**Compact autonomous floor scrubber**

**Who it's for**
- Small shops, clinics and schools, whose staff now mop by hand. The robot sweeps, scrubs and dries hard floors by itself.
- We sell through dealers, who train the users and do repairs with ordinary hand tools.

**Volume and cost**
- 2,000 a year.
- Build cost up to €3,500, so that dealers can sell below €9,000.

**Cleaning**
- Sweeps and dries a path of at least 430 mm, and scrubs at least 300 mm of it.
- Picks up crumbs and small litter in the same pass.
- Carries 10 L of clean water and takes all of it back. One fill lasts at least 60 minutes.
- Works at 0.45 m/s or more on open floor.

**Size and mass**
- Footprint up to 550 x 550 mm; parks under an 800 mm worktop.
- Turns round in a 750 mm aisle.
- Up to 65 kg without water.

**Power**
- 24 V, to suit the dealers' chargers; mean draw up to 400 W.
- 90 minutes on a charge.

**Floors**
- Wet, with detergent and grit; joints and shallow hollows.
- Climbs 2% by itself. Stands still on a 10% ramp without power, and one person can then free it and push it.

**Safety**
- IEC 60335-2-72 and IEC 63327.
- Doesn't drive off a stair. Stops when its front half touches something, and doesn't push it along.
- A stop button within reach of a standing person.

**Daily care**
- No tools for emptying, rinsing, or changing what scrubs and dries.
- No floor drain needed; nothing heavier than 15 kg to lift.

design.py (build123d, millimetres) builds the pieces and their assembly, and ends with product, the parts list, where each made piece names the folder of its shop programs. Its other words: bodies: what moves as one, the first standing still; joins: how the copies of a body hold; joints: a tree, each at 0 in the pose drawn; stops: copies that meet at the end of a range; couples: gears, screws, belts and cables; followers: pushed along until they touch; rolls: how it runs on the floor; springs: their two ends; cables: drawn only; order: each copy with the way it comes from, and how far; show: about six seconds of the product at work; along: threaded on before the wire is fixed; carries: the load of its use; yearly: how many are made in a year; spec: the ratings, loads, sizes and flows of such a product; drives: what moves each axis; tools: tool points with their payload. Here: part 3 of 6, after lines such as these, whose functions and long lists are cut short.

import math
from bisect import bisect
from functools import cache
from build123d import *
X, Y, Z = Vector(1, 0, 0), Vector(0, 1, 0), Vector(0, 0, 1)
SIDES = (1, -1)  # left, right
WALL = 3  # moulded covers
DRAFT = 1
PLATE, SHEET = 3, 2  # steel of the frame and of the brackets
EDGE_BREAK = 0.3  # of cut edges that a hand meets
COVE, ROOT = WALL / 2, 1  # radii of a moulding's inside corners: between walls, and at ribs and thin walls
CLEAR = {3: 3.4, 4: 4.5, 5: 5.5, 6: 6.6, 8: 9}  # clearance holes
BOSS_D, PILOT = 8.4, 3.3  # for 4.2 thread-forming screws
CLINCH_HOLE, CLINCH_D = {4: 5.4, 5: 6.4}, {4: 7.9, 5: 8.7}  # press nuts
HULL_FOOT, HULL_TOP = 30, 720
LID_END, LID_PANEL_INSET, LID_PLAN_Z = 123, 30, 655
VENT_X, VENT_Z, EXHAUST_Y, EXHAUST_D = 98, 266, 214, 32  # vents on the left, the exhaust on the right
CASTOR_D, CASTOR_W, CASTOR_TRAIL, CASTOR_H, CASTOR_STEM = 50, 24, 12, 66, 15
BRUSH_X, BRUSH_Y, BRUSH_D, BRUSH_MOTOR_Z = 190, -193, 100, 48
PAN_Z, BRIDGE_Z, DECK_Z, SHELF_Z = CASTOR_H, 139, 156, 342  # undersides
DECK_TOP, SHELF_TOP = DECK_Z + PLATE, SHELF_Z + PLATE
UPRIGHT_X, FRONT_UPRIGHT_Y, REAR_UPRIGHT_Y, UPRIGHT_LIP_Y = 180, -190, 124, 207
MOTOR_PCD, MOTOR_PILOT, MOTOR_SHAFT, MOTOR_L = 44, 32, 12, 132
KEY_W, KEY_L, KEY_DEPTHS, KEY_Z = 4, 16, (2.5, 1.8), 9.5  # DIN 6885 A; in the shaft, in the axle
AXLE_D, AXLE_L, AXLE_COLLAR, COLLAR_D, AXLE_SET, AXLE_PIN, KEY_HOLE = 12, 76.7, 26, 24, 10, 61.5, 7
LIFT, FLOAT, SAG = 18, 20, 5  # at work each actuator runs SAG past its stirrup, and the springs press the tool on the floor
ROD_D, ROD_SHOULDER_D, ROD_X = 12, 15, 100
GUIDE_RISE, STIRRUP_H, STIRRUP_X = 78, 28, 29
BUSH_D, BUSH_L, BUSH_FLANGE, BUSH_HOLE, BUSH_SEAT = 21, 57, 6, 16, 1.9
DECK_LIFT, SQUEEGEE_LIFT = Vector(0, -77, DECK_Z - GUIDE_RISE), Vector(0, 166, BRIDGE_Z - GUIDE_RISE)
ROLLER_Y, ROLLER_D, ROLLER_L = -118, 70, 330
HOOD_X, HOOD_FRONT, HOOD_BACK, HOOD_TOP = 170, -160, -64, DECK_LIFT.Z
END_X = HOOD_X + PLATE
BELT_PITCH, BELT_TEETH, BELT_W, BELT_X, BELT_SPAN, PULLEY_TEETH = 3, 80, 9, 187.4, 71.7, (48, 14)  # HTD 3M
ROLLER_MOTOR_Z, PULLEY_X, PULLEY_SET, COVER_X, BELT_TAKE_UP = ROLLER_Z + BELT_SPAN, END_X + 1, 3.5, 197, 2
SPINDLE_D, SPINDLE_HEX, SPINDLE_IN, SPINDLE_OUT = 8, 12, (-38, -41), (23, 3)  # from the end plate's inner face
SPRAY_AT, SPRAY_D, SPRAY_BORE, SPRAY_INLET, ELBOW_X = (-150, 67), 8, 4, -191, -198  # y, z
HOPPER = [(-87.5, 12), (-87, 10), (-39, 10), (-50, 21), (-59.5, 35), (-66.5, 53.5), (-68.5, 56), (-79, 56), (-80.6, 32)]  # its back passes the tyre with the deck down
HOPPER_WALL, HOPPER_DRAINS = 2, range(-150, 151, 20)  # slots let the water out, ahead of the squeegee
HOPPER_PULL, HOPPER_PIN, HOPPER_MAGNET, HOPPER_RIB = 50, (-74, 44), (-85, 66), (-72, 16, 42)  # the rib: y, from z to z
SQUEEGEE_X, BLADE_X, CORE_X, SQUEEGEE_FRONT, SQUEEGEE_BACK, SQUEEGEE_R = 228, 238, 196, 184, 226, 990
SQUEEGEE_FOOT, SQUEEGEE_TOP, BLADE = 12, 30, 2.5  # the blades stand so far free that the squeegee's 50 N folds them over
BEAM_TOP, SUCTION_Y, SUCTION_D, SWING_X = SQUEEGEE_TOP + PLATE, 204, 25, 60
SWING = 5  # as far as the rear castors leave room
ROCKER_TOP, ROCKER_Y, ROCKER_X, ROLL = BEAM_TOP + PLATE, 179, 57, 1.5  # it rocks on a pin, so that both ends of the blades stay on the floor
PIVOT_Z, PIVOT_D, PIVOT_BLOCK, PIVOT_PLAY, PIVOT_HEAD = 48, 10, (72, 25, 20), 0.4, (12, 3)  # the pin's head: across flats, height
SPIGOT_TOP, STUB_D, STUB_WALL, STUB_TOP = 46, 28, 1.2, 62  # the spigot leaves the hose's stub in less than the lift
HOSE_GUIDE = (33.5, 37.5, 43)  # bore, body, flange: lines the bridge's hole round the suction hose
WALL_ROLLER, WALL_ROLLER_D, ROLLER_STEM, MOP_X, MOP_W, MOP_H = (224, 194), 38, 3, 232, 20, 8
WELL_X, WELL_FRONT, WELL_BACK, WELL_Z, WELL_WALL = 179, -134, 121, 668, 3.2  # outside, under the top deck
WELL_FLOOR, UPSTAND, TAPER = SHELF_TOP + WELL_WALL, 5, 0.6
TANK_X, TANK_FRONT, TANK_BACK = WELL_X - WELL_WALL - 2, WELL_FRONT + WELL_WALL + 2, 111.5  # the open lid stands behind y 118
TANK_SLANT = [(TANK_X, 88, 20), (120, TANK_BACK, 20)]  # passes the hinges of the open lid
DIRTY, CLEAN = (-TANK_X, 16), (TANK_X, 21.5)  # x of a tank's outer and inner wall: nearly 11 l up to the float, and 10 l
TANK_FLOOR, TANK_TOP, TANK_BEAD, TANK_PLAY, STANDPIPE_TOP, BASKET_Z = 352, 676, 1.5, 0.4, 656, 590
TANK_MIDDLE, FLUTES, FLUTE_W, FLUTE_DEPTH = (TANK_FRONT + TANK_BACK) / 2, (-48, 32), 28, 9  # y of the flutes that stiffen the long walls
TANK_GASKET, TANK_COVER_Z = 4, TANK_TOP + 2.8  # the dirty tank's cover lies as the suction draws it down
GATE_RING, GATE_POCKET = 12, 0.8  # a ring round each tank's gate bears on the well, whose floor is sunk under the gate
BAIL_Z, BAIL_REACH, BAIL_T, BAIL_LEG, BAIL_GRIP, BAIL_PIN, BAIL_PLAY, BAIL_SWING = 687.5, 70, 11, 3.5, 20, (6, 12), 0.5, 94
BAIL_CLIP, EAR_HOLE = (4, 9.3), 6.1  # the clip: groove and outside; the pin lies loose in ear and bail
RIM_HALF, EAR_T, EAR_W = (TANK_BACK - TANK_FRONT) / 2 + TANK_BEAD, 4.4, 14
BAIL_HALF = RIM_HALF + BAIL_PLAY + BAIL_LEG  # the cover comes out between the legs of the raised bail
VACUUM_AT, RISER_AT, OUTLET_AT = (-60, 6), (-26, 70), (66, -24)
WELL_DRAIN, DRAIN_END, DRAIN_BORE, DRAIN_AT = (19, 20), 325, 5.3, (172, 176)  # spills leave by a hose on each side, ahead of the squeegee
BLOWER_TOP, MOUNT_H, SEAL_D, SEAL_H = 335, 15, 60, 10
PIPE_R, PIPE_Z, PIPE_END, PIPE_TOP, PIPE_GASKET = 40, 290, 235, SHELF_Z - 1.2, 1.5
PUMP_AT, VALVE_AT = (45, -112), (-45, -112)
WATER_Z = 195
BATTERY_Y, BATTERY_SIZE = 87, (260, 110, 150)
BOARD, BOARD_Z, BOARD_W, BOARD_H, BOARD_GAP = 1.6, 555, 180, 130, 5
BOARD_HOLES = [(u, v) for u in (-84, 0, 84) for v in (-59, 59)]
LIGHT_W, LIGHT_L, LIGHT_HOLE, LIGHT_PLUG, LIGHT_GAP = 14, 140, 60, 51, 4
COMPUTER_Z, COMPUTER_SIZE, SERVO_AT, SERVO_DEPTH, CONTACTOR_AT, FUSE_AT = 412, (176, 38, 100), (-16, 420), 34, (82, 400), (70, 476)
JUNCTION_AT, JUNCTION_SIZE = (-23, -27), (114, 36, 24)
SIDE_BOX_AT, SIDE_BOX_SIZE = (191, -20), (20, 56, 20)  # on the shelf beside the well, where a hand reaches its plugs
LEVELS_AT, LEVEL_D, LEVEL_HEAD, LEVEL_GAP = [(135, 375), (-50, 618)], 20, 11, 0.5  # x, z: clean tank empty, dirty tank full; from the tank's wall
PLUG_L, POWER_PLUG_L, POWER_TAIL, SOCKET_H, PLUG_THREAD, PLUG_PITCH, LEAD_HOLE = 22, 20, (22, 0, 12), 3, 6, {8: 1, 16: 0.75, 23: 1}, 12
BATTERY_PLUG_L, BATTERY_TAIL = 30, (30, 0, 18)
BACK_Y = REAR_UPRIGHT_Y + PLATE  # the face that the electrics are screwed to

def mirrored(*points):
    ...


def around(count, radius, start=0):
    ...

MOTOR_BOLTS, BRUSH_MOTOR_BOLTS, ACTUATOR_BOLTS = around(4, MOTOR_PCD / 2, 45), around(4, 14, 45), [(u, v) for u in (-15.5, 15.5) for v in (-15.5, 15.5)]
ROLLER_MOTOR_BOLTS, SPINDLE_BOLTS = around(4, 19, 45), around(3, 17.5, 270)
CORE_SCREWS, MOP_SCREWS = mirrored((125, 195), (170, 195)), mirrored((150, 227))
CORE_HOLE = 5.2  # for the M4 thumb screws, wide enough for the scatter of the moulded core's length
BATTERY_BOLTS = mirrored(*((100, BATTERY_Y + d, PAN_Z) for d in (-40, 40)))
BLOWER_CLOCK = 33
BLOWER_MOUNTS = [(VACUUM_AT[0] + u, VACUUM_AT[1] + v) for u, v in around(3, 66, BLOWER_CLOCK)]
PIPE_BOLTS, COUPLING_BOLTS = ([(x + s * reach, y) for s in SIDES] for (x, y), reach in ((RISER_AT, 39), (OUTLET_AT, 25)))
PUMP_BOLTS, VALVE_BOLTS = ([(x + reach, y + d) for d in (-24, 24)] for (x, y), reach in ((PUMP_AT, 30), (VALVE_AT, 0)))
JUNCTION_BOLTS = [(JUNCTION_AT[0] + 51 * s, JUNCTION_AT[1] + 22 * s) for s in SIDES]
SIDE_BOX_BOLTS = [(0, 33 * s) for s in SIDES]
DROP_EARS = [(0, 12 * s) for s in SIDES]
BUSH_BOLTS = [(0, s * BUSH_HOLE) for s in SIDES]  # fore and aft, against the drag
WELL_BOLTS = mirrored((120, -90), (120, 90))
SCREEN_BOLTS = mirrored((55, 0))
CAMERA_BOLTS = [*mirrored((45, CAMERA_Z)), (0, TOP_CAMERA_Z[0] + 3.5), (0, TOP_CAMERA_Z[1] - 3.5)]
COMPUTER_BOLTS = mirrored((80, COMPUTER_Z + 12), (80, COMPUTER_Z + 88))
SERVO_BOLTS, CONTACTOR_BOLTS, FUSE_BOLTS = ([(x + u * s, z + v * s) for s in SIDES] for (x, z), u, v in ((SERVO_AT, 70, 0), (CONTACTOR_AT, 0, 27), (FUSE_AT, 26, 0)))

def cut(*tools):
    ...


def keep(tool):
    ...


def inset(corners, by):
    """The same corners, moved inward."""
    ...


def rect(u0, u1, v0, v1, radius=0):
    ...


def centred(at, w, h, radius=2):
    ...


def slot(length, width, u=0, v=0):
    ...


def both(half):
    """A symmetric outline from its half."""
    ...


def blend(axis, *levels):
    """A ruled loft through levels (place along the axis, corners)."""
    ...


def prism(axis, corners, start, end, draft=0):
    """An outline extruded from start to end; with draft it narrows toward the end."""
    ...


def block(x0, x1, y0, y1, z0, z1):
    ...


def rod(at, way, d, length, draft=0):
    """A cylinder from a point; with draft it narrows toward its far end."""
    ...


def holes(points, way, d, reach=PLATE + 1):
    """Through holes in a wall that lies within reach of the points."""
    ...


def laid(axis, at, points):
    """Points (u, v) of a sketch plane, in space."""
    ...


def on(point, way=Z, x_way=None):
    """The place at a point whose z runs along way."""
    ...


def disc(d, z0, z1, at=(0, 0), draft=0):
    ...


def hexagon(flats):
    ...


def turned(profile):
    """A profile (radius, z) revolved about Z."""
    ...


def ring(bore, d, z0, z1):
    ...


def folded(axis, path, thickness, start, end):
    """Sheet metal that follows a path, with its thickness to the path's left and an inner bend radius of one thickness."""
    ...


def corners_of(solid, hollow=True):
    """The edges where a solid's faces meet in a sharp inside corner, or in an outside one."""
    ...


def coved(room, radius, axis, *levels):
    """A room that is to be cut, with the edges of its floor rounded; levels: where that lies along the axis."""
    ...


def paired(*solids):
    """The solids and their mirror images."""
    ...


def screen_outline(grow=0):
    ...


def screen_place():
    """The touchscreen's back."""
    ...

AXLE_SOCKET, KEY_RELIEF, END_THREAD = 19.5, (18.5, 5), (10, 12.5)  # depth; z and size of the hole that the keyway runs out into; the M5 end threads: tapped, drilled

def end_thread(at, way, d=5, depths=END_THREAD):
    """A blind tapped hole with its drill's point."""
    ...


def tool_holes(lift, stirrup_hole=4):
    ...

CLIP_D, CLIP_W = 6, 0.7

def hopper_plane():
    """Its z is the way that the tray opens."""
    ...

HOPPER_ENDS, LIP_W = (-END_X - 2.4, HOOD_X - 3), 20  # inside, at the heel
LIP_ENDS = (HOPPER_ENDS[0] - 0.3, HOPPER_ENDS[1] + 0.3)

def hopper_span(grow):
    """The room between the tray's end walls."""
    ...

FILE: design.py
def make_hopper(drilled=True):
    (right, left), wall = HOPPER_ENDS, HOPPER_WALL
    inner, (y, z0, z1), pull = inset(HOPPER, wall), HOPPER_RIB, hopper_plane().z_dir
    with BuildPart() as part:
        add(prism("x", HOPPER, -200, 200) & hopper_span(wall))
        cut(prism("x", [(-110, inner[2][1]), *inner[2:6], (inner[5][0] - 9, inner[5][1] + 24), (-110, 80)], -200, 200) & hopper_span(0))
        add((prism("x", [*HOPPER[:7], (-81, 71), (-90, 71), (-80.5, 50), HOPPER[-1]], -200, -170) & hopper_span(wall)) - hopper_span(0))  # carries the magnet
        add(prism("x", rect(y - 1.3, y + 1.3, z0, z1, 1), right - 1, right - 10.4, DRAFT))  # it is pulled by this rib
        cut(*(on((x, -66, 11), -pull, X) * prism("z", rect(-1, 1, -7, 7), -16, 16, DRAFT) & block(-200, 200, -90, -45, 9, 13) for x in HOPPER_DRAINS))
        if drilled:
            cut(rod((left - 1.6, *HOPPER_PIN), X, 4.5, 6))
    return part.part


def make_hopper_lip():
    """A strip along x, standing on z = 0."""
    with BuildPart() as part:
        add(prism("x", rect(0, HOPPER_WALL, 0, LIP_W), *LIP_ENDS))
    return part.part


SPRAY_HOLES, JET_D = range(-144, 145, 48), 1  # the pump runs in pulses, 0.15 l/min on average


def make_spray_tube():
    """About its own axis, the jets pointing down."""
    with BuildPart() as part:
        add(rod((SPRAY_INLET, 0, 0), X, SPRAY_D, END_X - SPRAY_INLET))
        cut(rod((SPRAY_INLET, 0, 0), X, SPRAY_BORE, END_X - SPRAY_INLET), rod((END_X, 0, 0), -X, 5, 8), rod((END_X, 0, 0), -X, 4.2, 10))
        cut(*(rod((x, 0, 0), -Z, JET_D, SPRAY_D) for x in SPRAY_HOLES))
    return part.part


# ---------------------------------------------------------------- squeegee

def bow(depth, z0, z1, draft=0):
    """All that lies ahead of the squeegee's rear arc, moved in by depth."""
    return on((0, SQUEEGEE_BACK - SQUEEGEE_R, z0), Z * (z1 - z0), -Y) * disc(2 * (SQUEEGEE_R - depth), 0, abs(z1 - z0), draft=draft)


def crescent(depth, half, z0, z1, draft=0):
    return bow(depth, z0, z1, draft) & prism("z", rect(-half, half, SQUEEGEE_FRONT + depth, 260), z0, z1, draft)


def channel(depth, half, top, corner):
    """A crescent that is to be cut from below: its straight roof edges are rounded, the long arc is bevelled."""
    rear = bow(depth, SQUEEGEE_FOOT, top, 0.6)
    rear = rear.chamfer(corner, None, rear.edges().sort_by(Axis.Z)[-1:])
    return rear & coved(prism("z", rect(-half, half, SQUEEGEE_FRONT + depth, 260), SQUEEGEE_FOOT, top, 0.6), corner, Axis.Z, top)


BLADE_NOTCHES, BLADE_KEYS, BLADE_KEY_Z = range(-200, 201, 50), (-125, 125), 22

def make_squeegee_carrier():
    at = (0, SUCTION_Y)
    with BuildPart() as part:
        add([crescent(0, SQUEEGEE_X, SQUEEGEE_FOOT, SQUEEGEE_TOP, 0.6), disc(SUCTION_D, SQUEEGEE_TOP, SPIGOT_TOP, at, 0.6)])
        cut(channel(WALL - 0.2, BLADE_X, SQUEEGEE_TOP - WALL, ROOT), disc(SUCTION_D - 4.5, 20, SPIGOT_TOP + 1, at, 0.6))
        add([prism("z", rect(x - 1.1, x + 1.1, SQUEEGEE_FRONT + 1.5, SQUEEGEE_FRONT + WALL + BLADE - 0.6), SQUEEGEE_TOP - 1, BLADE_KEY_Z + 0.2, DRAFT) for x in BLADE_KEYS])
        holes(laid("z", SQUEEGEE_TOP, CORE_SCREWS), Z, CORE_HOLE, WALL + 0.5)
    return part.part


def make_blade_core():
    top, depth = SQUEEGEE_TOP - WALL, WALL + BLADE
    with BuildPart() as part:
        add(crescent(depth - 0.7, CORE_X, SQUEEGEE_FOOT, top, 0.6))  # squeezes the blades by a fifth
        cut(channel(depth + 1.8, CORE_X - 2.5, top - 2.5, ROOT))
        add([disc(10, top - 1, 17, p, 0.6) for p in CORE_SCREWS])
        cut(*(disc(5, top, 16, p, 0.6) for p in CORE_SCREWS), disc(SUCTION_D - 4, 20, top, (0, SUCTION_Y)))
    return part.part


def make_front_blade():
    y = SQUEEGEE_FRONT + WALL
    with BuildPart() as part:
        add(block(-BLADE_X, BLADE_X, y, y + BLADE, 0, SQUEEGEE_TOP - WALL))
        cut(*(block(x - 2, x + 2, y, y + BLADE, 0, 5) for x in BLADE_NOTCHES))  # let the water in
        cut(*(block(x - 1.5, x + 1.5, y, y + BLADE, BLADE_KEY_Z, SQUEEGEE_TOP) for x in BLADE_KEYS))
    return part.part


BLADE_R = SQUEEGEE_R - WALL - BLADE
BLADE_ARC = 2 * math.degrees(math.asin(BLADE_X / (BLADE_R + BLADE)))


def make_rear_blade():
    with BuildPart() as part:
        with BuildSketch(Plane(on((0, SQUEEGEE_BACK - SQUEEGEE_R, 0)) * Rot(0, 0, 90 - BLADE_ARC / 2) * Rot(90, 0, 0))):
            with Locations((BLADE_R, 0)):
                Rectangle(BLADE, SQUEEGEE_TOP - WALL, align=Align.MIN)
        revolve(axis=Axis((0, SQUEEGEE_BACK - SQUEEGEE_R, 0), Z), revolution_arc=BLADE_ARC)
    return part.part


def make_squeegee_beam(chamfered=True):
    x, y = MOP_SCREWS[0]
    with BuildPart() as part:
        add(prism("z", both([(233, SQUEEGEE_FRONT - 1, 8), (233, 203, 8), (x + 12, 213, 5), (x + 10, y + 8, 6), (x - 10, y + 8, 6), (x - 12, 219, 5), (40, SQUEEGEE_BACK, 200)]), SQUEEGEE_TOP, BEAM_TOP))
        if chamfered:  # it is carried to the sink by hand
            chamfer(part.edges().filter_by(Plane.XY), EDGE_BREAK)
        holes(laid("z", BEAM_TOP, [(0, SUCTION_Y)]), Z, SUCTION_D + 0.3)
        holes(laid("z", BEAM_TOP, MOP_SCREWS), Z, CLEAR[4])
        holes(laid("z", BEAM_TOP, CORE_SCREWS), Z, CORE_HOLE)
        holes(laid("z", BEAM_TOP, mirrored(WALL_ROLLER, (SWING_X, SUCTION_Y))), Z, 5)
    return part.part


SHOULDER_D, SHOULDER_L, SHOULDER_BORE = 9, PLATE + 0.3, 5.3
SHOULDER_BUSH = [(SHOULDER_D / 2 - 0.3, 0), (SHOULDER_D / 2, 0.3), (SHOULDER_D / 2, SHOULDER_L), (7.5, SHOULDER_L), (7.5, SHOULDER_L + 1.7), (7.2, SHOULDER_L + 2)]


def make_shoulder_bush():
    with BuildPart() as part:
        add(turned([*SHOULDER_BUSH, (SHOULDER_BORE / 2, SHOULDER_L + 2), (SHOULDER_BORE / 2, 0)]))
    return part.part


def make_lift_plate():
    _, y, z = SQUEEGEE_LIFT
    with BuildPart() as part:
        add(prism("z", rect(-ROD_X - 13, ROD_X + 13, y - 13, ROCKER_Y + PLATE, 6), z - PLATE, z))
        tool_holes(SQUEEGEE_LIFT, CLEAR[4])
    return part.part


PIVOT_ACCESS = 9.5


def make_pivot_block():
    (_, y, z), (length, width, height) = SQUEEGEE_LIFT, PIVOT_BLOCK
    with BuildPart() as part:
        add(prism("x", centred((y, z - PLATE - height / 2), width, height, 0), -length / 2, length / 2))
        holes([(0, y, PIVOT_Z)], Y, PIVOT_D, width)
        holes(mirrored((STIRRUP_X, y, PIVOT_Z)), Z, CLEAR[4], height)
        holes([(0, y, PIVOT_Z)], Z, PIVOT_ACCESS, height)  # for the screw in the actuator's rod
    return part.part


PIVOT_L = ROCKER_Y - SQUEEGEE_LIFT.Y + PIVOT_BLOCK[1] / 2 + PIVOT_PLAY
PIVOT_PIN = [(PIVOT_D / 2 - 0.4, PIVOT_L), (PIVOT_D / 2 - 0.05, PIVOT_L - 0.35), (PIVOT_D / 2 - 0.05, 0), (7.5, 0)]


def make_pivot_pin():
    flats, height = PIVOT_HEAD
    with BuildPart() as part:
        add(turned([(0, PIVOT_L), *PIVOT_PIN, (7.5, 1 - height), (5.5, -height), (0, -height)]))
        keep(prism("z", hexagon(flats), -height, PIVOT_L))
        end_thread((0, 0, PIVOT_L), -Z)
    return part.part


def make_rocker_plate():
    """The corners of its flange meet the lift plate at each end of the roll."""
    travel, front = 2 * SWING_X * math.sin(math.radians(SWING)), ROCKER_Y + 2 * PLATE
    top = SQUEEGEE_LIFT.Z - PLATE - ROCKER_X * math.tan(math.radians(ROLL))
    with BuildPart() as part:
        add(prism("z", both([(74, front, 3), (74, SQUEEGEE_BACK - 2, 8)]), BEAM_TOP, ROCKER_TOP))
        add(folded("x", [(ROCKER_Y, top), (ROCKER_Y, BEAM_TOP), (front + 5, BEAM_TOP)], PLATE, -ROCKER_X, ROCKER_X))
        holes([(0, ROCKER_Y, PIVOT_Z)], Y, 5)
        holes([(0, SUCTION_Y, BEAM_TOP)], Z, SUCTION_D + 0.4)
        cut(*paired(prism("z", slot(SHOULDER_D + 0.8, SHOULDER_D + travel + 0.1, SWING_X, SUCTION_Y), BEAM_TOP, ROCKER_TOP)))
    return part.part


def make_hose_stub():
    with BuildPart() as part:
        add(ring(STUB_D - 2 * STUB_WALL, STUB_D, 0, STUB_TOP - ROCKER_TOP))
    return part.part


def make_hose_guide():
    """Its flange lies under the bridge; its top is flush, as the actuator stands over its edge."""
    bore, body, flange = (d / 2 for d in HOSE_GUIDE)
    with BuildPart() as part:
        add(turned([(bore, -2, 1), (flange - 0.5, -2), (flange, -1.5), (flange, 0), (body, 0), (body, PLATE - 0.3), (body - 0.3, PLATE), (bore, PLATE, 1)]))
    return part.part


def make_wall_roller():
    r, bore = WALL_ROLLER_D / 2, SHOULDER_D / 2 + 0.15
    with BuildPart() as part:
        add(turned([(bore, 0.15), (9.6, 0.15), (10.4, 8), (r - 3.4, 8), (r - 3, 1), (r, 1, 1.5), (r - 0.2, 11, 4), (8.4, 11), (8, SHOULDER_L - 0.15), (bore, SHOULDER_L - 0.15)]))
    return part.part


def mop_strip(grow, z0, z1, draft=0):
    return (bow(-2 - MOP_W - grow, z0, z1, draft) & prism("z", rect(-MOP_X - grow, MOP_X + grow, 190, 260), z0, z1, draft)) - bow(-2 + grow, z0, z1, -draft)


def make_mop_holder():
    with BuildPart() as part:
        add(mop_strip(0, MOP_H, MOP_H + 8, DRAFT))
        cut(mop_strip(-2.5, MOP_H + 2.5, MOP_H + 8, -DRAFT))
        add([disc(BOSS_D + 0.6, MOP_H + 1, SQUEEGEE_TOP, p, 0.6) for p in MOP_SCREWS])
        cut(*(disc(PILOT + 0.1, SQUEEGEE_TOP, MOP_H + 2, p, 0.6) for p in MOP_SCREWS))
    return part.part


def make_mop_pad():
    with BuildPart() as part:
        add(mop_strip(1, 0, MOP_H))
    return part.part


# ---------------------------------------------------------------- tanks and suction

def tapered(corners, depth, z0, z1):
    """What has this outline at the well's mouth and narrows downward, moved in by depth."""
    return blend("z", *((z, inset(corners, depth + (WELL_Z - z) * math.tan(math.radians(TAPER)))) for z in (z0, z1)))


def tank_plan(tank, flutes=(), recessed=False):
    """recessed: a flute in each end wall too, over which the bail's ear stands."""
    outer, inner = tank
    side = math.copysign(1, outer)
    section = ((0, -FLUTE_W / 2, 8), (FLUTE_DEPTH, 8 - FLUTE_W / 2, 2), (FLUTE_DEPTH, FLUTE_W / 2 - 8, 2), (0, FLUTE_W / 2, 8))
    flute = lambda x, inward: [(x + inward * deep, y + v, r) for y in flutes for deep, v, r in section]
    recess = lambda y, inward: [(sum(tank) / 2 + side * u, y + inward * deep, r) for deep, u, r in section if recessed]
    return [(inner, TANK_FRONT, 16), *recess(TANK_FRONT, 1), (outer, TANK_FRONT, 23), *flute(outer, -side), *((side * x, y, r) for x, y, r in TANK_SLANT),
            *recess(TANK_BACK, -1)[::-1], (inner, TANK_BACK, 16), *flute(inner, side)[::-1]]


def level_place(x, z):
    """On the well's leaning front."""
    lean = math.radians(TAPER)
    return on((x, WELL_FRONT + (WELL_Z - z) * math.tan(lean), z), (0, -math.cos(lean), -math.sin(lean)), X)


SCREEN_HOLES = [((0, 0), LEAD_HOLE), *((at, CLEAR[3]) for at in SCREEN_BOLTS)]


def plinth(depth, foot):
    seat = Plane(screen_place() * Pos(0, 0, -depth))
    return (Pos(0, screen_place().position.Y, 0) * prism("z", screen_outline(-depth), foot, foot + 20, DRAFT)).split(seat, Keep.BOTTOM)


def make_tank_well(drilled=True):
    flat = lambda points: laid("z", SHELF_TOP, points)
    tub, deck = rect(-WELL_X, WELL_X, WELL_FRONT, WELL_BACK, 28), both([(198, -194, 45), (206, -60, 400), (207, LID_END, 4)])
    ribs = [*(rect(-WELL_X, WELL_X, y - 1.4, y + 1.4) for y in (-90, 62)), *(rect(x - 1.4, x + 1.4, WELL_FRONT, WELL_BACK) for x in (-100, -20, 50, 100))]
    funnels = [blend("z", *((WELL_FLOOR + z, inset(tank_plan(tank), (WELL_Z - WELL_FLOOR) * math.tan(math.radians(TAPER)) - TANK_PLAY - flare)) for z, flare in ((0, 0), (20, 0.25), (40, 8)))) for tank in (DIRTY, CLEAN)]
    with BuildPart() as part:
        add([tapered(tub, 0, SHELF_TOP, WELL_Z), prism("z", deck, WELL_Z, WELL_Z + WALL + UPSTAND, DRAFT)])
        fillet(corners_of(part.part), COVE)
        add(disc(9, SHELF_TOP, DRAIN_END, WELL_DRAIN, 0.6))
        cut(coved(tapered(tub, WELL_WALL, WELL_FLOOR, WELL_Z + WALL), COVE, Axis.Z, WELL_FLOOR))
        cut(coved(prism("z", inset(deck, 2.4), WELL_Z + WALL, WELL_Z + WALL + UPSTAND, -DRAFT), ROOT, Axis.Z, WELL_Z + WALL))  # the deck drains into the well
        add([piece for rib in ribs for piece in ((prism("z", rib, WELL_FLOOR, WELL_FLOOR + 39, 0.5) & tapered(tub, 1, WELL_FLOOR, WELL_Z)) - funnels).solids()])  # lead each tank on to its seals
        cut(*(disc(GATE_RING - 2, WELL_FLOOR, WELL_FLOOR - GATE_POCKET, tank_foot(tank), DRAFT) for tank in (DIRTY, CLEAN)))
        holes(flat([VACUUM_AT, RISER_AT, OUTLET_AT]), Z, SEAL_D - 0.6)  # tight on the foam
        cut(disc(5.8, WELL_FLOOR, DRAIN_END + WALL, WELL_DRAIN, 0.6))
        holes(flat(WELL_BOLTS), Z, CLEAR[3])
        add(plinth(0, WELL_Z + 1))  # carries the touchscreen
        fillet(corners_of(part.part).filter_by_position(Axis.Z, WELL_Z, HULL_TOP), ROOT)
        cut(coved(plinth(WALL, WELL_Z - 1), COVE / 2, Axis.Z, WELL_Z + WALL + 3, HULL_TOP))
        if drilled:
            cut(*(screen_place() * disc(d, 1, -WALL - 1, at) for at, d in SCREEN_HOLES))
            cut(*(level_place(*at) * disc(LEVEL_D, 1, -WELL_WALL - 1) for at in LEVELS_AT), disc(DRAIN_BORE, DRAIN_END, DRAIN_END + WALL + 1, WELL_DRAIN))
    return part.part


VACUUM_PIPE_D, RISER_D, PIPE_WALL, SOCKET_L = 40, 25, 2, 25  # stock tube, cemented into the dirty tank's floor
STANDPIPES, STANDPIPE_FOOT = ((VACUUM_AT, VACUUM_PIPE_D), (RISER_AT, RISER_D)), TANK_FLOOR + WALL
STANDPIPE_L = STANDPIPE_TOP - STANDPIPE_FOOT


def bail_at(tank):
    return Vector(sum(tank) / 2, TANK_MIDDLE, BAIL_Z)


def tank_foot(tank):
    return sum(tank) / 2 + math.copysign(30, tank[0]), TANK_MIDDLE


def bucket(tank, top, drilled, fittings=()):
    """What the two tanks share: fluted walls, a foot, a beaded rim and the ears for a bail. fittings: what stands on the floor."""
    walls, (x, y, z), out = tank_plan(tank, FLUTES, True), bail_at(tank), math.copysign(1, tank[0])
    beaded = tapered(walls, 0, WELL_FLOOR, top - WALL).fuse(prism("z", inset(tank_plan(tank), -TANK_BEAD), top - WALL, top)).solid()
    add(beaded.fillet(ROOT, corners_of(beaded)))
    for s in SIDES:
        inside, outside = y + s * (RIM_HALF - EAR_T), y + s * (RIM_HALF - 0.05)
        ear = prism("y", [(x + u, *rest) for u, *rest in both([(EAR_W / 2, top - 1), (EAR_W / 2 - 0.4, z + EAR_W / 2, 6)])], inside, outside)
        add(ear & prism("z", rect(x - EAR_W, x + EAR_W, *sorted((inside, outside))), top - 1, z + EAR_W / 2, 0.6))
        add(prism("z", centred((x + 5 * out, y + s * (RIM_HALF + 1.5)), 2.4, 5, 0), top - WALL, TANK_COVER_Z + WALL, 0.6))  # the raised bail stands on it with its heel
    room = tapered(walls, WALL, TANK_FLOOR + WALL, top)
    room = room.cut(*fittings).solid() if fittings else room
    cut(room.fillet(COVE, corners_of(room, False).filter_by_position(Axis.Z, TANK_FLOOR, top - 1)), coved(prism("z", inset(walls, WALL + 3), WELL_FLOOR, TANK_FLOOR, DRAFT), ROOT, Axis.Z, TANK_FLOOR))
    add(disc(GATE_RING + 4, TANK_FLOOR, WELL_FLOOR, tank_foot(tank), DRAFT) - disc(GATE_RING, TANK_FLOOR, WELL_FLOOR, tank_foot(tank), -DRAFT))  # props the floor
    add(disc(6.4, TANK_FLOOR, WELL_FLOOR, tank_foot(tank), DRAFT))  # the sprue's stub, over a pocket of the well
    if drilled:
        holes([(x, y + s * (RIM_HALF - EAR_T / 2), z) for s in SIDES], Y, EAR_HOLE)


def make_dirty_tank(drilled=True):
    ribs = [prism("z", rect(*DIRTY, y - 1.3, y + 1.3), TANK_FLOOR + 1, TANK_FLOOR + 24, DRAFT) for y in (-70, VACUUM_AT[1], RISER_AT[1])]  # hold the floor on its seals against the suction
    sockets = [disc(d + 2 * WALL + 0.5, TANK_FLOOR + 1, STANDPIPE_FOOT + SOCKET_L, at, 0.5) for at, d in STANDPIPES]
    with BuildPart() as part:
        bucket(DIRTY, TANK_TOP, drilled, ribs + sockets)
        cut(*(disc(d + 0.02, STANDPIPE_FOOT, STANDPIPE_FOOT + SOCKET_L, at, -0.5) for at, d in STANDPIPES))
        cut(*(disc(d - 2 * PIPE_WALL, STANDPIPE_FOOT, TANK_FLOOR, at, DRAFT) for at, d in STANDPIPES))
    return part.part


def standpipe(d):
    with BuildPart() as part:
        add(ring(d - 2 * PIPE_WALL, d, 0, STANDPIPE_L))
    return part.part


def make_vacuum_pipe():
    return standpipe(VACUUM_PIPE_D)


def make_riser():
    return standpipe(RISER_D)


def make_clean_tank(drilled=True):
    with BuildPart() as part:
        bucket(CLEAN, TANK_COVER_Z, drilled)
        holes([(*OUTLET_AT, TANK_FLOOR)], Z, 20.3)
    return part.part


def make_bail(drilled=True):
    """About its pins, folded toward +x."""
    r, inside = BAIL_T / 2, BAIL_HALF - BAIL_LEG
    plan = [(-r - 1, -BAIL_HALF), (BAIL_REACH, -BAIL_HALF, 14), (BAIL_REACH, BAIL_HALF, 14), (-r - 1, BAIL_HALF), (-r - 1, inside),
            (BAIL_REACH - BAIL_GRIP, inside, 3), (BAIL_REACH - BAIL_GRIP, -inside, 3), (-r - 1, -inside)]
    with BuildPart() as part:
        add(prism("z", plan, -r, r, DRAFT))
        keep(prism("y", [(-r, -r, r - 0.1), (BAIL_REACH + 1, -r), (BAIL_REACH + 1, r), (-r + 0.2, r)], -BAIL_HALF, BAIL_HALF))  # the square corner is its heel
        cut(coved(prism("z", inset([(BAIL_REACH - BAIL_GRIP, -BAIL_HALF, 5), *plan[1:3], (BAIL_REACH - BAIL_GRIP, BAIL_HALF, 5)], WALL), -r, r - WALL, DRAFT), COVE, Axis.Z, r - WALL))
        if drilled:
            cut(rod((0, -BAIL_HALF, 0), Y, BAIL_PIN[0] + 0.3, 2 * BAIL_HALF))
    return part.part


def make_tank_gasket():
    plan, z0, z1 = tank_plan(DIRTY, recessed=True), TANK_COVER_Z - TANK_GASKET, TANK_COVER_Z
    with BuildPart() as part:
        add(prism("z", inset(plan, -TANK_BEAD), z0, z1))
        cut(prism("z", inset(plan, WALL), z0, z1))
    return part.part


def tank_cover(tank, depth):
    z, (x, y, _), out = TANK_COVER_Z, bail_at(tank), math.copysign(1, tank[0])
    mouth = prism("z", inset(tank_plan(tank, FLUTES, True), WALL + 0.3), z + 0.5, z - depth - 1, DRAFT)
    ribs = [*(rect(*sorted(tank), v - 1.3, v + 1.3) for v in (-95, -24, 54)), *(rect(x - 1.3, x + 1.3, *span) for span in ((TANK_FRONT, -95), (54, TANK_BACK)))]
    web = block(-WELL_X, WELL_X, WELL_FRONT, WELL_BACK, z, z + 1).fuse(*(prism("z", rib, z, z - depth, DRAFT) for rib in ribs)).solid()
    plate = prism("z", inset(tank_plan(tank, recessed=True), -TANK_BEAD), z, z + WALL).fuse(prism("z", centred((x + 35 * out, y), 2.6, 60, 1), z + WALL, z + 13, DRAFT)).solid()  # with its grip
    add(plate.fillet(ROOT, corners_of(plate)))
    add(web.fillet(ROOT, corners_of(web)) & mouth)  # the ribs locate it, and brace the rim


def make_dirty_cover():
    with BuildPart() as part:
        tank_cover(DIRTY, 14)
    return part.part


def make_clean_cover():
    with BuildPart() as part:
        tank_cover(CLEAN, 7)
        holes([(bail_at(CLEAN).X, TANK_MIDDLE, TANK_COVER_Z)], Z, 4)  # lets air in
    return part.part


def make_basket():
    """It hangs on the riser by the lip of its sleeve."""
    r, seat = RISER_D / 2, STANDPIPE_TOP - BASKET_Z
    sleeve = [(r + 2.9, 2), (r + 2.1, seat + 2), (r - PIPE_WALL + 0.05, seat + 2), (r - PIPE_WALL, seat), (r + 0.1, seat), (r + 0.9, 0)]
    with BuildPart() as part:
        add(turned([(35, 0), (37, seat + 2), (35, seat + 2), (33, 2), *sleeve]))
        cut(*(Rot(0, 0, 18 * k) * prism("z", slot(14, 2.5, 24.5), -1, 3) for k in range(20)))
    return part.part


def make_foam_seal():
    with BuildPart() as part:
        add(ring(36, SEAL_D, 0, SEAL_H))
    return part.part


def pipe_way():
    return (Vector(0, SUCTION_Y) - Vector(RISER_AT)).normalized()


def make_suction_pipe():
    top, foot = Vector(*RISER_AT, PIPE_TOP), Vector(0, SUCTION_Y, PIPE_END)
    with BuildPart() as part:
        with BuildLine():
            FilletPolyline(top, (*RISER_AT, PIPE_Z), (0, SUCTION_Y, PIPE_Z), foot, radius=PIPE_R)
        with BuildSketch(Plane(top, z_dir=-Z)):
            Circle(SUCTION_D / 2)
            Circle(SUCTION_D / 2 - 1.5, mode=Mode.SUBTRACT)
        sweep()
    return part.part


def pipe_plate(z0, z1):
    with BuildPart() as part:
        add(prism("z", centred(RISER_AT, 94, 38, 16), z0, z1))
        holes([(*RISER_AT, PIPE_TOP)], Z, SUCTION_D + 0.2)
        holes(laid("z", PIPE_TOP, PIPE_BOLTS), Z, CLEAR[4])
    return part.part


def make_pipe_flange():
    return pipe_plate(PIPE_TOP - PLATE, PIPE_TOP)


def make_pipe_gasket():
    return pipe_plate(PIPE_TOP, PIPE_TOP + PIPE_GASKET)


# ---------------------------------------------------------------- circuit boards

def circuit(width, height, fixings):
    with BuildPart() as part:
        add(prism("z", rect(-width / 2, width / 2, -height / 2, height / 2), 0, BOARD))
        holes(laid("z", 0, fixings), Z, 3.2)
    return part.part


def make_main_board():
    return circuit(BOARD_W, BOARD_H, BOARD_HOLES)


def make_light_board():
    return circuit(LIGHT_W, LIGHT_L, [(0, s * LIGHT_HOLE) for s in SIDES])


# ---------------------------------------------------------------- standard parts

HEADS = {"ISO4762": {3: (5.5, 3), 4: (7, 4), 5: (8.5, 5), 8: (13, 8)}, "ISO7380": {3: (5.7, 1.65), 4: (7.6, 2.2), 5: (9.5, 2.75)}, "TAPPING": {4.2: (8, 3.5)}}


LOCK_NUTS = {4: (7, 3.2, 5), 5: (8, 4.7, 6.2)}  # across flats, height of the hexagon and over all


def screw(kind, d, length):
    head, height = HEADS.get(kind, {}).get(d, (d, 0))
    r, tip = d / 2, (0.8 if kind == "TAPPING" else 0.1) * d
    crown = {"ISO4762": [(head / 2, 0), (head / 2, height, 0.3)], "ISO4026": []}.get(kind, [(head / 2, 0), (head / 2, 0.25 * height), (0.8 * r + 0.4, height, 0.6 * height)])
    with BuildPart() as part:
        add(turned([(0, -length), (r - min(tip, r - 0.4), -length), (r, tip - length), (r, 0), *crown, (0, height)]))
        cut(prism("z", hexagon({"ISO4762": 0.8, "ISO4026": 0.5}.get(kind, 0.58) * d), height - 0.33 * d, height))
    return part.part


def plain(*solids, less=()):
    """A bought part's outside."""
    with BuildPart() as part:
        add(list(solids))
        if less:
            cut(*less)
    return part.part


def make_nut(d, flats, height):
    return plain(prism("z", hexagon(flats), 0, height), less=[disc(d, 0, height)])


def lock_nut(d):
    flats, low, high = LOCK_NUTS[d]
    return plain(prism("z", hexagon(flats), 0, low), turned([(0, low), (0.47 * flats, low), (0.4 * flats, high), (0, high)]), less=[disc(d, 0, high)])


def clinch_nut(d):
    return plain(ring(d, CLINCH_HOLE[d], -0.9, 0), ring(d, CLINCH_D[d], 0, 2))


def insert(d, length):
    return plain(ring(d, d + 1, -length, 0))


def knurled_nut(d):
    return plain(ring(d, 10, 0, 6.5), ring(d, 20, 6.5, 11.5))


def stud(d, length):
    return plain(turned([(0, 0), (d / 2, 0), (d / 2, length - 0.12 * d), (0.38 * d, length), (0, length)]))


def read_standard(standard):
    kind, size = standard.split()
    return kind, [float(n) for n in size.lstrip("M").split("x")]


@cache
def make_fastener(standard):
    kind, sizes = read_standard(standard)
    other = {"ISO10511": lock_nut, "CLINCH": clinch_nut, "DIN466": knurled_nut, "STUD": stud, "INSERT": insert}
    return other[kind](*sizes) if kind in other else screw(kind, *sizes)


@cache
def make_ring(bore, d, z0, z1):
    return plain(ring(bore, d, z0, z1))


@cache
def make_spring_pin(d, length, wall):
    r = d / 2
    tube = turned([(r - wall, 0), (r - wall / 2, 0), (r, 0.75), (r, length - 0.75), (r - wall / 2, length), (r - wall, length)])
    return plain(tube, less=[block(-0.06 * d, 0.06 * d, -d, 0, 0, length)])


def make_thumb_screw():
    grooves = [Rot(0, 0, 15 * k) * prism("z", [(7.6, 0), (8.2, -0.6), (8.2, 0.6)], 0, 3.5) for k in range(24)]
    return plain(turned([(0, -12), (1.6, -12), (2, -11.6), (2, 0), (8, 0), (8, 3.1), (7.6, 3.5), (0, 3.5)]), less=grooves)


def make_key():
    return plain(prism("z", slot(KEY_L, KEY_W), 0, KEY_W))


def make_key_plug():
    r = KEY_HOLE / 2
    return plain(turned([(0, -4), (r - 0.3, -4), (r + 0.4, -3.4), (r, -3.1), (r, 0), (r + 1, 0), (r + 1, 1.2, 0.5), (0, 1.2)]))


def make_clip(groove, d):
    return plain(ring(groove, d, 0, CLIP_W), less=[prism("z", [(0, 0.367 * groove), (8, 0.6 * groove), (8, -0.6 * groove), (0, -0.367 * groove)], 0, CLIP_W)])


BAIL_GRIP_L = BAIL_LEG + BAIL_PLAY + EAR_T + 0.2


def make_bail_pin():
    """Its head lies under z = 0."""
    (d, length), groove = BAIL_PIN, BAIL_CLIP[0]
    return plain(disc(9, -1.5, 0), disc(d - 0.04, 0, length), less=[ring(groove, d, BAIL_GRIP_L, BAIL_GRIP_L + CLIP_W + 0.05)])


def make_shaft_seal():
    return plain(turned([(7.5, 0), (10.6, 0), (11, 0.7), (11, 6.3), (10.6, 7), (9.6, 7), (9.6, 2), (8, 2), (8.2, 6.5), (7.6, 6.5), (6, 5)]))


def make_grommet(hole, panel=PLATE):
    r = hole / 2
    return plain(turned([(r - 2, -2.5), (r - 0.6, -2.5), (r + 0.8, -0.5), (r + 0.8, 0), (r, 0), (r, panel), (r + panel, panel), (r + panel, panel + 2, 0.8), (r - 2, panel + 2)]))


def make_bush(below):
    """Its flange lies under z = 0; its body reaches so far below that, and up through the plate."""
    flange, foot = disc(42, -BUSH_FLANGE, 0) & block(-13.5, 13.5, -21, 21, -BUSH_FLANGE, 0), -BUSH_FLANGE - below
    fixings = [disc(d, -BUSH_FLANGE, z, at) for at in BUSH_BOLTS for d, z in ((CLEAR[4], 0), (7.5, -BUSH_SEAT))]
    return plain(flange, disc(BUSH_D, foot, foot + BUSH_L), less=[disc(ROD_D + 0.04, foot, foot + BUSH_L), *fixings])


# ---------------------------------------------------------------- units that are bought, by their outsides

# Their tapped holes: thread, mouths, the way in, depth
TAPPED = {
    "Drive motor": (5, laid("z", 0, MOTOR_BOLTS), -Z, 10),
    "Roller motor": (4, laid("z", 0, ROLLER_MOTOR_BOLTS), -Z, 7),
    "Brush motor": (3, laid("z", 0, BRUSH_MOTOR_BOLTS), -Z, 7),
    "Brush motor shaft": (4, [(0, 0, 20)], -Z, 8),
    "Lift actuator": (3, laid("z", 0, ACTUATOR_BOLTS), Z, 7),
    "Lift actuator rod": (4, [(0, 0, STIRRUP_H - GUIDE_RISE - PLATE)], Z, 9),
    "Roller pulley": (4, [(SPINDLE_D / 2, 0, PULLEY_SET)], X, 6),
    "Motor pulley": (3, [(3, 0, PULLEY_SET)], X, 4),
    "Battery": (5, [(x, y, z + PLATE) for x, y, z in BATTERY_BOLTS], Z, 9),
    "Computer": (4, laid("y", FRONT_UPRIGHT_Y + SHEET, COMPUTER_BOLTS), Y, 8),
    "Wide camera": (3, laid("y", FRONT_UPRIGHT_Y, CAMERA_BOLTS[:2]), -Y, 6),
    "Floor camera": (3, laid("y", FRONT_UPRIGHT_Y, CAMERA_BOLTS[2:]), -Y, 5),
    "Touchscreen": (3, laid("z", 0, SCREEN_BOLTS), Z, 7),
    "Drop sensor": (3, laid("z", 0, DROP_EARS), -Z, 7),
}


def ports(host, d, way, tail=None, **faces):
    """Sockets on one face of a unit, by their leads' names: the unit, the plug's thread and the place of the mouth."""
    return {name: (host, d, on(Vector(at) + way * SOCKET_H, way, tail)) for name, at in faces.items()}


JUNCTION_LEADS = ["right_flank", "right_side_drop", "right_brush", "right_bumper", "right_drop", "valve", "deck_lift", "pump", "left_drop", "left_bumper", "left_brush", "left_side_drop", "left_flank"]
SIDE_LEADS = {1: ["left_sonar", "clean_level", "belt_sonars"], -1: ["right_sonar", "dirty_level", "screen"]}
SIDE_BOXES = {s: Pos(s * SIDE_BOX_AT[0], SIDE_BOX_AT[1], SHELF_TOP) for s in SIDES}
SIDE_SOCKETS = [on((0, 16 * k, SIDE_BOX_SIZE[2] + SOCKET_H)) for k in (-1, 0, 1)]
JUNCTION_TOP, JUNCTION_Z, BATTERY_TOP = DECK_TOP + JUNCTION_SIZE[2], DECK_TOP + 13.5, PAN_Z + PLATE + BATTERY_SIZE[2]
SERVO_Y, COMPUTER_X, COMPUTER_Y, COMPUTER_TOP = BACK_Y + SERVO_DEPTH, COMPUTER_SIZE[0] / 2, FRONT_UPRIGHT_Y + 21, COMPUTER_Z + COMPUTER_SIZE[2]
PORTS = {
    **ports("Junction box", 8, Z, **{name: (JUNCTION_AT[0] + 8 * k - 51, JUNCTION_AT[1] - 4 - 8 * (-1) ** k, JUNCTION_TOP) for k, name in enumerate(JUNCTION_LEADS)}),
    **ports("Junction box", 16, Y, Z, loom=(0, JUNCTION_AT[1] + JUNCTION_SIZE[1] / 2, JUNCTION_Z)),
    **ports("Junction box", 16, X, Y, roller=(JUNCTION_AT[0] + JUNCTION_SIZE[0] / 2, JUNCTION_AT[1], JUNCTION_Z)),
    **ports("Servo drive", 16, Y, -Z, left_wheel=(30, SERVO_Y, 400), right_wheel=(-39, SERVO_Y, 400)),
    **ports("Servo drive", 16, Y, Z, servo=(38, SERVO_Y, 440)),
    **ports("Battery", 23, Z, Y, battery=(72, 118, BATTERY_TOP)),
    **ports("Battery", 16, Y, -X, charge=(-45, BATTERY_Y + BATTERY_SIZE[1] / 2, 97)),
    **ports("Computer", 8, -Z, **{name: (x, COMPUTER_Y, COMPUTER_Z) for name, x in (("computer", -60), ("lidar", 52))}),
    **ports("Computer", 8, Z, **{name: (x, COMPUTER_Y, COMPUTER_TOP) for name, x in (("wide_camera", 0), ("floor_camera", 36))}),
    **ports("Computer", 8, X, left_light=(COMPUTER_X, COMPUTER_Y, 480), left_box=(COMPUTER_X, COMPUTER_Y, 426)),
    **ports("Computer", 8, -X, right_light=(-COMPUTER_X, COMPUTER_Y, 460), chevron=(-COMPUTER_X, COMPUTER_Y, 444), right_box=(-COMPUTER_X, COMPUTER_Y, 426)),
    **{name: ("Side box", 8, SIDE_BOXES[s] * socket) for s in SIDES for name, socket in zip(SIDE_LEADS[s], SIDE_SOCKETS)},
}


def sockets_of(unit):
    """Thread and place of each socket, on the unit as it is drawn."""
    return [(8, socket) for socket in SIDE_SOCKETS] if unit == "Side box" else [(d, place) for host, d, place in PORTS.values() if host == unit]


def plug_kind(name):
    return {"battery": "Battery plug", "loom": "Loom plug"}.get(name, "Plug" if PORTS[name][1] == 8 else "Power plug")


def plug_places(kind):
    return [place for name, (_, _, place) in PORTS.items() if plug_kind(name) == kind]


def taps(name):
    d, mouths, way, depth = TAPPED[name]
    return [rod(p, way, d, depth) for p in mouths]


def d_shaft(d, z0, z1, flat, way=Y):
    """A shaft with a flat, 0.1 d deep, from flat to its end."""
    return disc(d - 0.02, z0, z1) - on(way * 0.4 * d, Z, way) * block(0, d, -d, d, flat, z1)


def keyed(d, z0, z1):
    """The insert of a plug, of this diameter, with its flat."""
    return disc(d, z0, z1) & block(-d, 0.35 * d, -d, d, z0, z1)


def socketed(name, *solids, less=()):
    """A unit with its sockets."""
    own = sockets_of(name)
    bores = [place * bore for d, place in own for bore in (disc(d, -PLUG_THREAD - 2, 0), keyed(d - 2.8, -PLUG_THREAD - 6, -PLUG_THREAD - 2))]
    return plain(*solids, *(place * disc(d + 4, -SOCKET_H, 0) for d, place in own), less=[*less, *bores])


def plug(d, *body):
    return plain(disc(d, -PLUG_THREAD, 0), keyed(d - 3, -PLUG_THREAD - 5, -PLUG_THREAD), *body)


def make_plug():
    return plug(8, turned([(0, 0), (5, 0), (5, 8), (4.4, 9), (3.6, PLUG_L), (0, PLUG_L)]))


def make_power_plug():
    """Its lead leaves along +x."""
    return plug(16, turned([(0, 0), (9, 0), (9, POWER_PLUG_L, 1.5), (0, POWER_PLUG_L)]), rod(POWER_TAIL, -X, 12, POWER_TAIL[0]))


def make_battery_plug():
    """Its two leads leave along +x."""
    return plug(23, turned([(0, 0), (13.5, 0), (13.5, BATTERY_PLUG_L, 2), (0, BATTERY_PLUG_L)]), rod(BATTERY_TAIL, -X, 19, BATTERY_TAIL[0]))


def make_drive_motor():
    """Face on z = 0: gearbox, motor, brake, encoder."""
    body = turned([(0, -MOTOR_L), (22, -MOTOR_L, 2), (22, -118), (24, -118), (24, -96), (25, -96), (25, -50), (26, -50), (26, 0), (MOTOR_PILOT / 2, 0), (MOTOR_PILOT / 2, 1.5), (0, 1.5)])
    return plain(body, less=[disc(MOTOR_SHAFT + 0.06, -20, 2), *taps("Drive motor")])


KEY_SEAT = on((MOTOR_SHAFT / 2 - KEY_DEPTHS[0], 0, KEY_Z), X, Z)

def make_drive_shaft():
    return plain(disc(MOTOR_SHAFT - 0.02, -20, PLATE + AXLE_SOCKET), less=[Pos(0, 0, PLATE) * KEY_SEAT * prism("z", slot(KEY_L, KEY_W), 0, KEY_W)])


def make_roller_motor():
    return plain(turned([(0, -110), (25, -110, 3), (25, -8), (26, -8), (26, 0), (8, 0), (8, 2), (0, 2)]), less=[disc(6.06, -20, 2), *taps("Roller motor")])


def make_roller_motor_shaft():
    return plain(d_shaft(6, -20, 23, PLATE))


def make_brush_motor():
    return plain(turned([(0, -90), (17.8, -90, 2), (17.8, -33), (18, -33), (18, 0), (9, 0), (9, SHEET), (0, SHEET)]), less=[disc(8.06, -15, SHEET), *taps("Brush motor")])


def make_brush_shaft():
    return plain(d_shaft(8, -15, 20, 5), less=taps("Brush motor shaft"))


def make_side_brush():
    """Its tufts are drawn as the floor bends them."""
    seat = BRUSH_MOTOR_Z - 20
    hub = turned([(0, 20), (31, 20), (32, 24), (30, 30, 3), (9, 31), (9, seat + 14), (0, seat + 14)])
    tufts = [Solid.make_cone(1.2, 1.7, math.hypot(foot - root, 22 - 1.1), Plane((0, root, 22), z_dir=(0, foot - root, 1.1 - 22))).rotate(Axis.Z, 360 * (k + shift) / count)
             for root, foot, count, shift in ((29, BRUSH_D / 2 - 1.3, 44, 0), (23, 41, 22, 0.25)) for k in range(count)]
    socket = disc(8.04, seat, seat + 14) & block(-5, 5, -3.22, 5, seat, seat + 14)
    return plain(hub, *tufts, less=[socket, disc(CLEAR[4], 20, seat), disc(10, 20, seat - 3)])


def make_roller_brush():
    """Along z, about its middle."""
    end = ROLLER_L / 2
    tufts = [Solid.make_cone(3.5, 5, 15, Plane((0, 19.6, 22.8 * k), z_dir=Y)).rotate(Axis.Z, 40 * row + 6 * abs(k)) for row in range(9) for k in range(-7, 8)]
    sockets = [shape for s in SIDES for shape in (
        disc(31, s * end, s * (HOOD_X - 20)), disc(22, s * (HOOD_X - 20), s * (HOOD_X - 25), draft=45), prism("z", hexagon(SPINDLE_HEX + 0.2), s * end, s * (HOOD_X + SPINDLE_IN[0] - 0.7)))]
    return plain(disc(42, -end, end), *tufts, less=sockets)


def pitch_radius(teeth):
    return teeth * BELT_PITCH / (2 * math.pi)


BELT_SLANT = math.asin((pitch_radius(PULLEY_TEETH[0]) - pitch_radius(PULLEY_TEETH[1])) / BELT_SPAN)


def belt_point(along, out):
    """A point of the loop, from where it leaves the large pulley; the small one lies along +x."""
    large, small = (pitch_radius(n) for n in PULLEY_TEETH)
    a, run = BELT_SLANT, BELT_SPAN * math.cos(BELT_SLANT)
    wrap = small * (math.pi - 2 * a)
    centre, radius, angle, on_from = ((0, large, math.pi / 2 - a, along) if along < run else (BELT_SPAN, small, math.pi / 2 - a - (along - run) / small, 0) if along < run + wrap
                                      else (BELT_SPAN, small, a - math.pi / 2, along - run - wrap) if along < 2 * run + wrap else (0, large, a - math.pi / 2 - (along - 2 * run - wrap) / large, 0))
    return centre + (radius + out) * math.cos(angle) + on_from * math.sin(angle), (radius + out) * math.sin(angle) - on_from * math.cos(angle)


def make_belt():
    tooth = [(-0.9, -0.45), (-0.5, -1.4), (0.5, -1.4), (0.9, -0.45)]
    inside = [belt_point((k + 0.5) * BELT_PITCH + u, out) for k in range(BELT_TEETH) for u, out in tooth]
    back = [belt_point(k * BELT_PITCH / 2, 0.8) for k in range(2 * BELT_TEETH)]
    return plain(prism("z", back, -BELT_W / 2, BELT_W / 2), less=[prism("z", inside, -BELT_W / 2, BELT_W / 2)])


def pulley(name, which, bore, hub):
    teeth = PULLEY_TEETH[which]
    r, middle = pitch_radius(teeth) - 0.38, BELT_X - PULLEY_X
    x, y = belt_point(((67, 24)[which] + 0.5) * BELT_PITCH, 0)  # a tooth of the belt that lies in this pulley
    z0, z1 = middle - BELT_W / 2 - 0.6, middle + BELT_W / 2 + 0.6
    body = turned([(bore / 2, 0), (hub / 2, 0), (hub / 2, z0 - 1.2), (r + 1.8, z0 - 1.2), (r + 1.8, z0), (r, z0), (r, z1), (r + 1.8, z1), (r + 1.8, z1 + 1.2), (bore / 2, z1 + 1.2)])
    grooves = [disc(2, z0, z1, p) for p in around(teeth, r - 0.3, math.degrees(math.atan2(y, x - which * BELT_SPAN)))]
    return plain(body, less=[*grooves, rod((0, 0, PULLEY_SET), X, TAPPED[name][0], hub)])


def make_roller_pulley():
    return pulley("Roller pulley", 0, SPINDLE_D + 0.03, 20)


def make_motor_pulley():
    return pulley("Motor pulley", 1, 6, 14)


def make_lift_actuator():
    """Face on z = 0, nose down."""
    return plain(prism("z", rect(-21, 21, -21, 21, 5), 0, 48), disc(22, 0, -23), less=[disc(6.06, -23, 20), *taps("Lift actuator")])


def make_actuator_rod():
    return plain(disc(6, STIRRUP_H - GUIDE_RISE - PLATE, 20 - LIFT), less=taps("Lift actuator rod"))


CASTOR_AXLE = (0, CASTOR_TRAIL, CASTOR_D / 2 - CASTOR_H)


def make_castor_head():
    return plain(turned([(0, CASTOR_STEM), (3.2, CASTOR_STEM), (4, CASTOR_STEM - 1), (4, 0), (17, 0, 1.5), (17, -4), (6, -4), (6, -6.4), (8.5, -6.4), (8.5, -8.4), (0, -8.4)]))


def make_castor_fork():
    _, y, z = CASTOR_AXLE
    inner = CASTOR_W / 2 + 1
    leg = [(-14, -5), (-13, -20, 12), (y - 15, z + 8, 10), (y - 12, z - 15, 12), (y + 15, z - 15, 13), (y + 15, -22, 12), (14, -5)]
    cheeks = paired(prism("x", leg, inner, inner + 2.5), rod((inner, y, z), X, 22, 4), rod((inner, y, z), X, 11, 6))
    return plain(disc(36, -6.2, -4.2), block(-inner - 2.5, inner + 2.5, -14, 14, -6.2, -4.2), *cheeks, rod((-inner, y, z), X, 6, 2 * inner),
                 less=[disc(12.2, -7, -4), *paired(on((inner + 4, y, z), X) * prism("z", hexagon(4), 0, 3))])


def make_castor_wheel():
    half, r = CASTOR_W / 2, CASTOR_D / 2
    side = [(3.1, half + 0.8), (7, half + 0.8), (7, half - 1.5), (r - 7, half - 1.5), (r - 6, half), (r, half, 5)]
    return plain(on(CASTOR_AXLE, X) * turned([*side, *((c[0], -c[1], *c[2:]) for c in side[::-1])]))


BLOWER_OUTLET = (-VENT_X, VACUUM_AT[1] + 72, 308)


def make_blower():
    x, y = VACUUM_AT
    top, lug = BLOWER_TOP, SHELF_Z - MOUNT_H
    body = turned([(0, 232), (40, 232, 8), (40, 284), (56, 290, 4), (56, top - 5, 4), (30, top - 4), (30, top), (18, top), (18, top - 20), (0, top - 20)]).moved(Pos(x, y, 0))
    lugs = [Pos(x, y, 0) * Rot(0, 0, BLOWER_CLOCK + 120 * k) * prism("z", rect(50, 74, -8, 8, 7), lug - 3, lug) for k in range(3)]
    return plain(body, *lugs, rod(BLOWER_OUTLET, -Y, EXHAUST_D, 72), less=[rod(BLOWER_OUTLET, -Y, EXHAUST_D - 4, 22), *(disc(CLEAR[4], lug - 4, lug, p) for p in BLOWER_MOUNTS)])


def make_rubber_mount():
    return plain(disc(15, 0, MOUNT_H), less=[disc(4, 0, 5.5), disc(4, MOUNT_H - 5.5, MOUNT_H)])


def foot(fixings, width):
    (x0, y0), (x1, y1) = fixings
    return prism("z", rect(min(x0, x1) - width / 2, max(x0, x1) + width / 2, min(y0, y1) - 5, max(y0, y1) + 5, 3), DECK_TOP, DECK_TOP + 3) - [disc(CLEAR[3], DECK_TOP, DECK_TOP + 3, p) for p in fixings]


def barb(at, way):
    return rod(at, way, 6.5, 12) - rod(at, way, 4, 12)


def make_pump():
    x, y = PUMP_AT
    return plain(foot(PUMP_BOLTS, 30), block(x + 18, x + 42, y - 12, y + 12, DECK_TOP + 3, WATER_Z - 10), prism("x", rect(y - 18, y + 18, WATER_Z - 20, WATER_Z + 20, 8), x - 15, x + 15),
                 rod((x + 15, y, WATER_Z), X, 34, 55), barb((x, y + 18, WATER_Z), Y), barb((x - 15, y, WATER_Z), -X))


def make_water_valve():
    x, y = VALVE_AT
    return plain(foot(VALVE_BOLTS, 26), block(x - 13, x + 13, y - 15, y + 15, DECK_TOP + 3, WATER_Z - 9), disc(24, WATER_Z - 9, WATER_Z + 10, VALVE_AT), *(barb((x + s * 11, y, WATER_Z), X * s) for s in SIDES))


ELBOW_LEG = 23


def make_spray_elbow():
    at = Vector(ELBOW_X, *SPRAY_AT)
    sockets = [rod(at + way * start, way, d, ELBOW_LEG) for way in (X, Z) for d, start in ((6, -3), (SPRAY_D, SPRAY_INLET - ELBOW_X))]
    return plain(rod(at - X * 7, X, 14, ELBOW_LEG + 7), rod(at, Z, 13.6, ELBOW_LEG), less=sockets)


def make_junction_box():
    w, d, _ = JUNCTION_SIZE
    return socketed("Junction box", prism("z", centred(JUNCTION_AT, w, d + 20, 3), DECK_TOP, DECK_TOP + 3), prism("z", centred(JUNCTION_AT, w, d, 3), DECK_TOP + 3, JUNCTION_TOP),
                    less=[disc(CLEAR[3], DECK_TOP, DECK_TOP + 3, p) for p in JUNCTION_BOLTS])


def make_side_box():
    """Its trunk lead leaves toward -y."""
    w, d, h = SIDE_BOX_SIZE
    return socketed("Side box", prism("z", centred((0, 0), w, d + 20, 3), 0, 3), prism("z", centred((0, 0), w, d, 3), 3, h), less=[disc(CLEAR[3], 0, 3, p) for p in SIDE_BOX_BOLTS])


def make_tank_coupling():
    z = SHELF_Z
    flange = prism("z", slot(64, 36, *OUTLET_AT), z - 3, z) - [disc(CLEAR[3], z - 3, z, p) for p in COUPLING_BOLTS]
    spigot = Pos(*OUTLET_AT, z) * turned([(0, 0), (5, 0), (5, 19), (3.6, 22), (0, 22)])
    return plain(flange, disc(20, z - 3, z - 18, OUTLET_AT, 2), spigot, barb((*OUTLET_AT, z - 18), -Z), less=[disc(4, z - 18, z + 22, OUTLET_AT)])


def make_tank_valve():
    """Its mouth centres the tank on the spigot; its head is the strainer, and is rinsed with the tank."""
    mouth = turned([(0, -2.5), (7.5, -2.5), (5.05, 1.5), (5.05, 14), (0, 14)])
    windows = [rod((-11, 0, 11), X, 5, 22).rotate(Axis.Z, 60 * k) for k in range(3)]
    return plain(*(Pos(*OUTLET_AT, TANK_FLOOR) * s for s in (disc(26, -2.5, 0), disc(20, 0, 22))), less=[Pos(*OUTLET_AT, TANK_FLOOR) * s for s in (mouth, *windows)])


def make_float_valve():
    (x, y), d = STANDPIPES[0]
    top, seat = STANDPIPE_TOP, STANDPIPE_TOP - 18
    cage = [Pos(x - 56, y, 0) * Rot(0, 0, 30 * k) * block(-30, 30, -2, 2, top - 62, top - 8) for k in range(6)]
    return plain(prism("z", slot(106, 50, x - 28, y), top, top + 20), disc(d + 6, seat, top, (x, y)), disc(50, top - 70, top, (x - 56, y)),
                 less=[disc(d - 0.04, seat, top, (x, y)), prism("z", slot(88, 32, x - 28, y), top, top + 17), disc(44, top - 67, top, (x - 56, y)), *cage])


def make_battery():
    return socketed("Battery", prism("z", centred((0, BATTERY_Y), *BATTERY_SIZE[:2], 8), PAN_Z + PLATE, BATTERY_TOP), less=taps("Battery"))


def eared(body, ears, fixings):
    """A unit on the rear upright: its body, its depth and its fixing plate."""
    corners, depth = body
    return plain(prism("y", corners, BACK_Y + SHEET, BACK_Y + depth), prism("y", ears, BACK_Y, BACK_Y + SHEET), less=[rod(p, Y, CLEAR[4], SHEET) for p in laid("y", BACK_Y, fixings)])


def make_servo_drive():
    return socketed("Servo drive", eared((centred(SERVO_AT, 128, 84), SERVO_DEPTH), centred(SERVO_AT, 150, 84), SERVO_BOLTS))


def make_contactor():
    return eared((centred(CONTACTOR_AT, 38, 42), 44), centred(CONTACTOR_AT, 38, 64), CONTACTOR_BOLTS)


def make_fuse_holder():
    return eared((centred(FUSE_AT, 40, 20), 26), centred(FUSE_AT, 62, 20), FUSE_BOLTS)
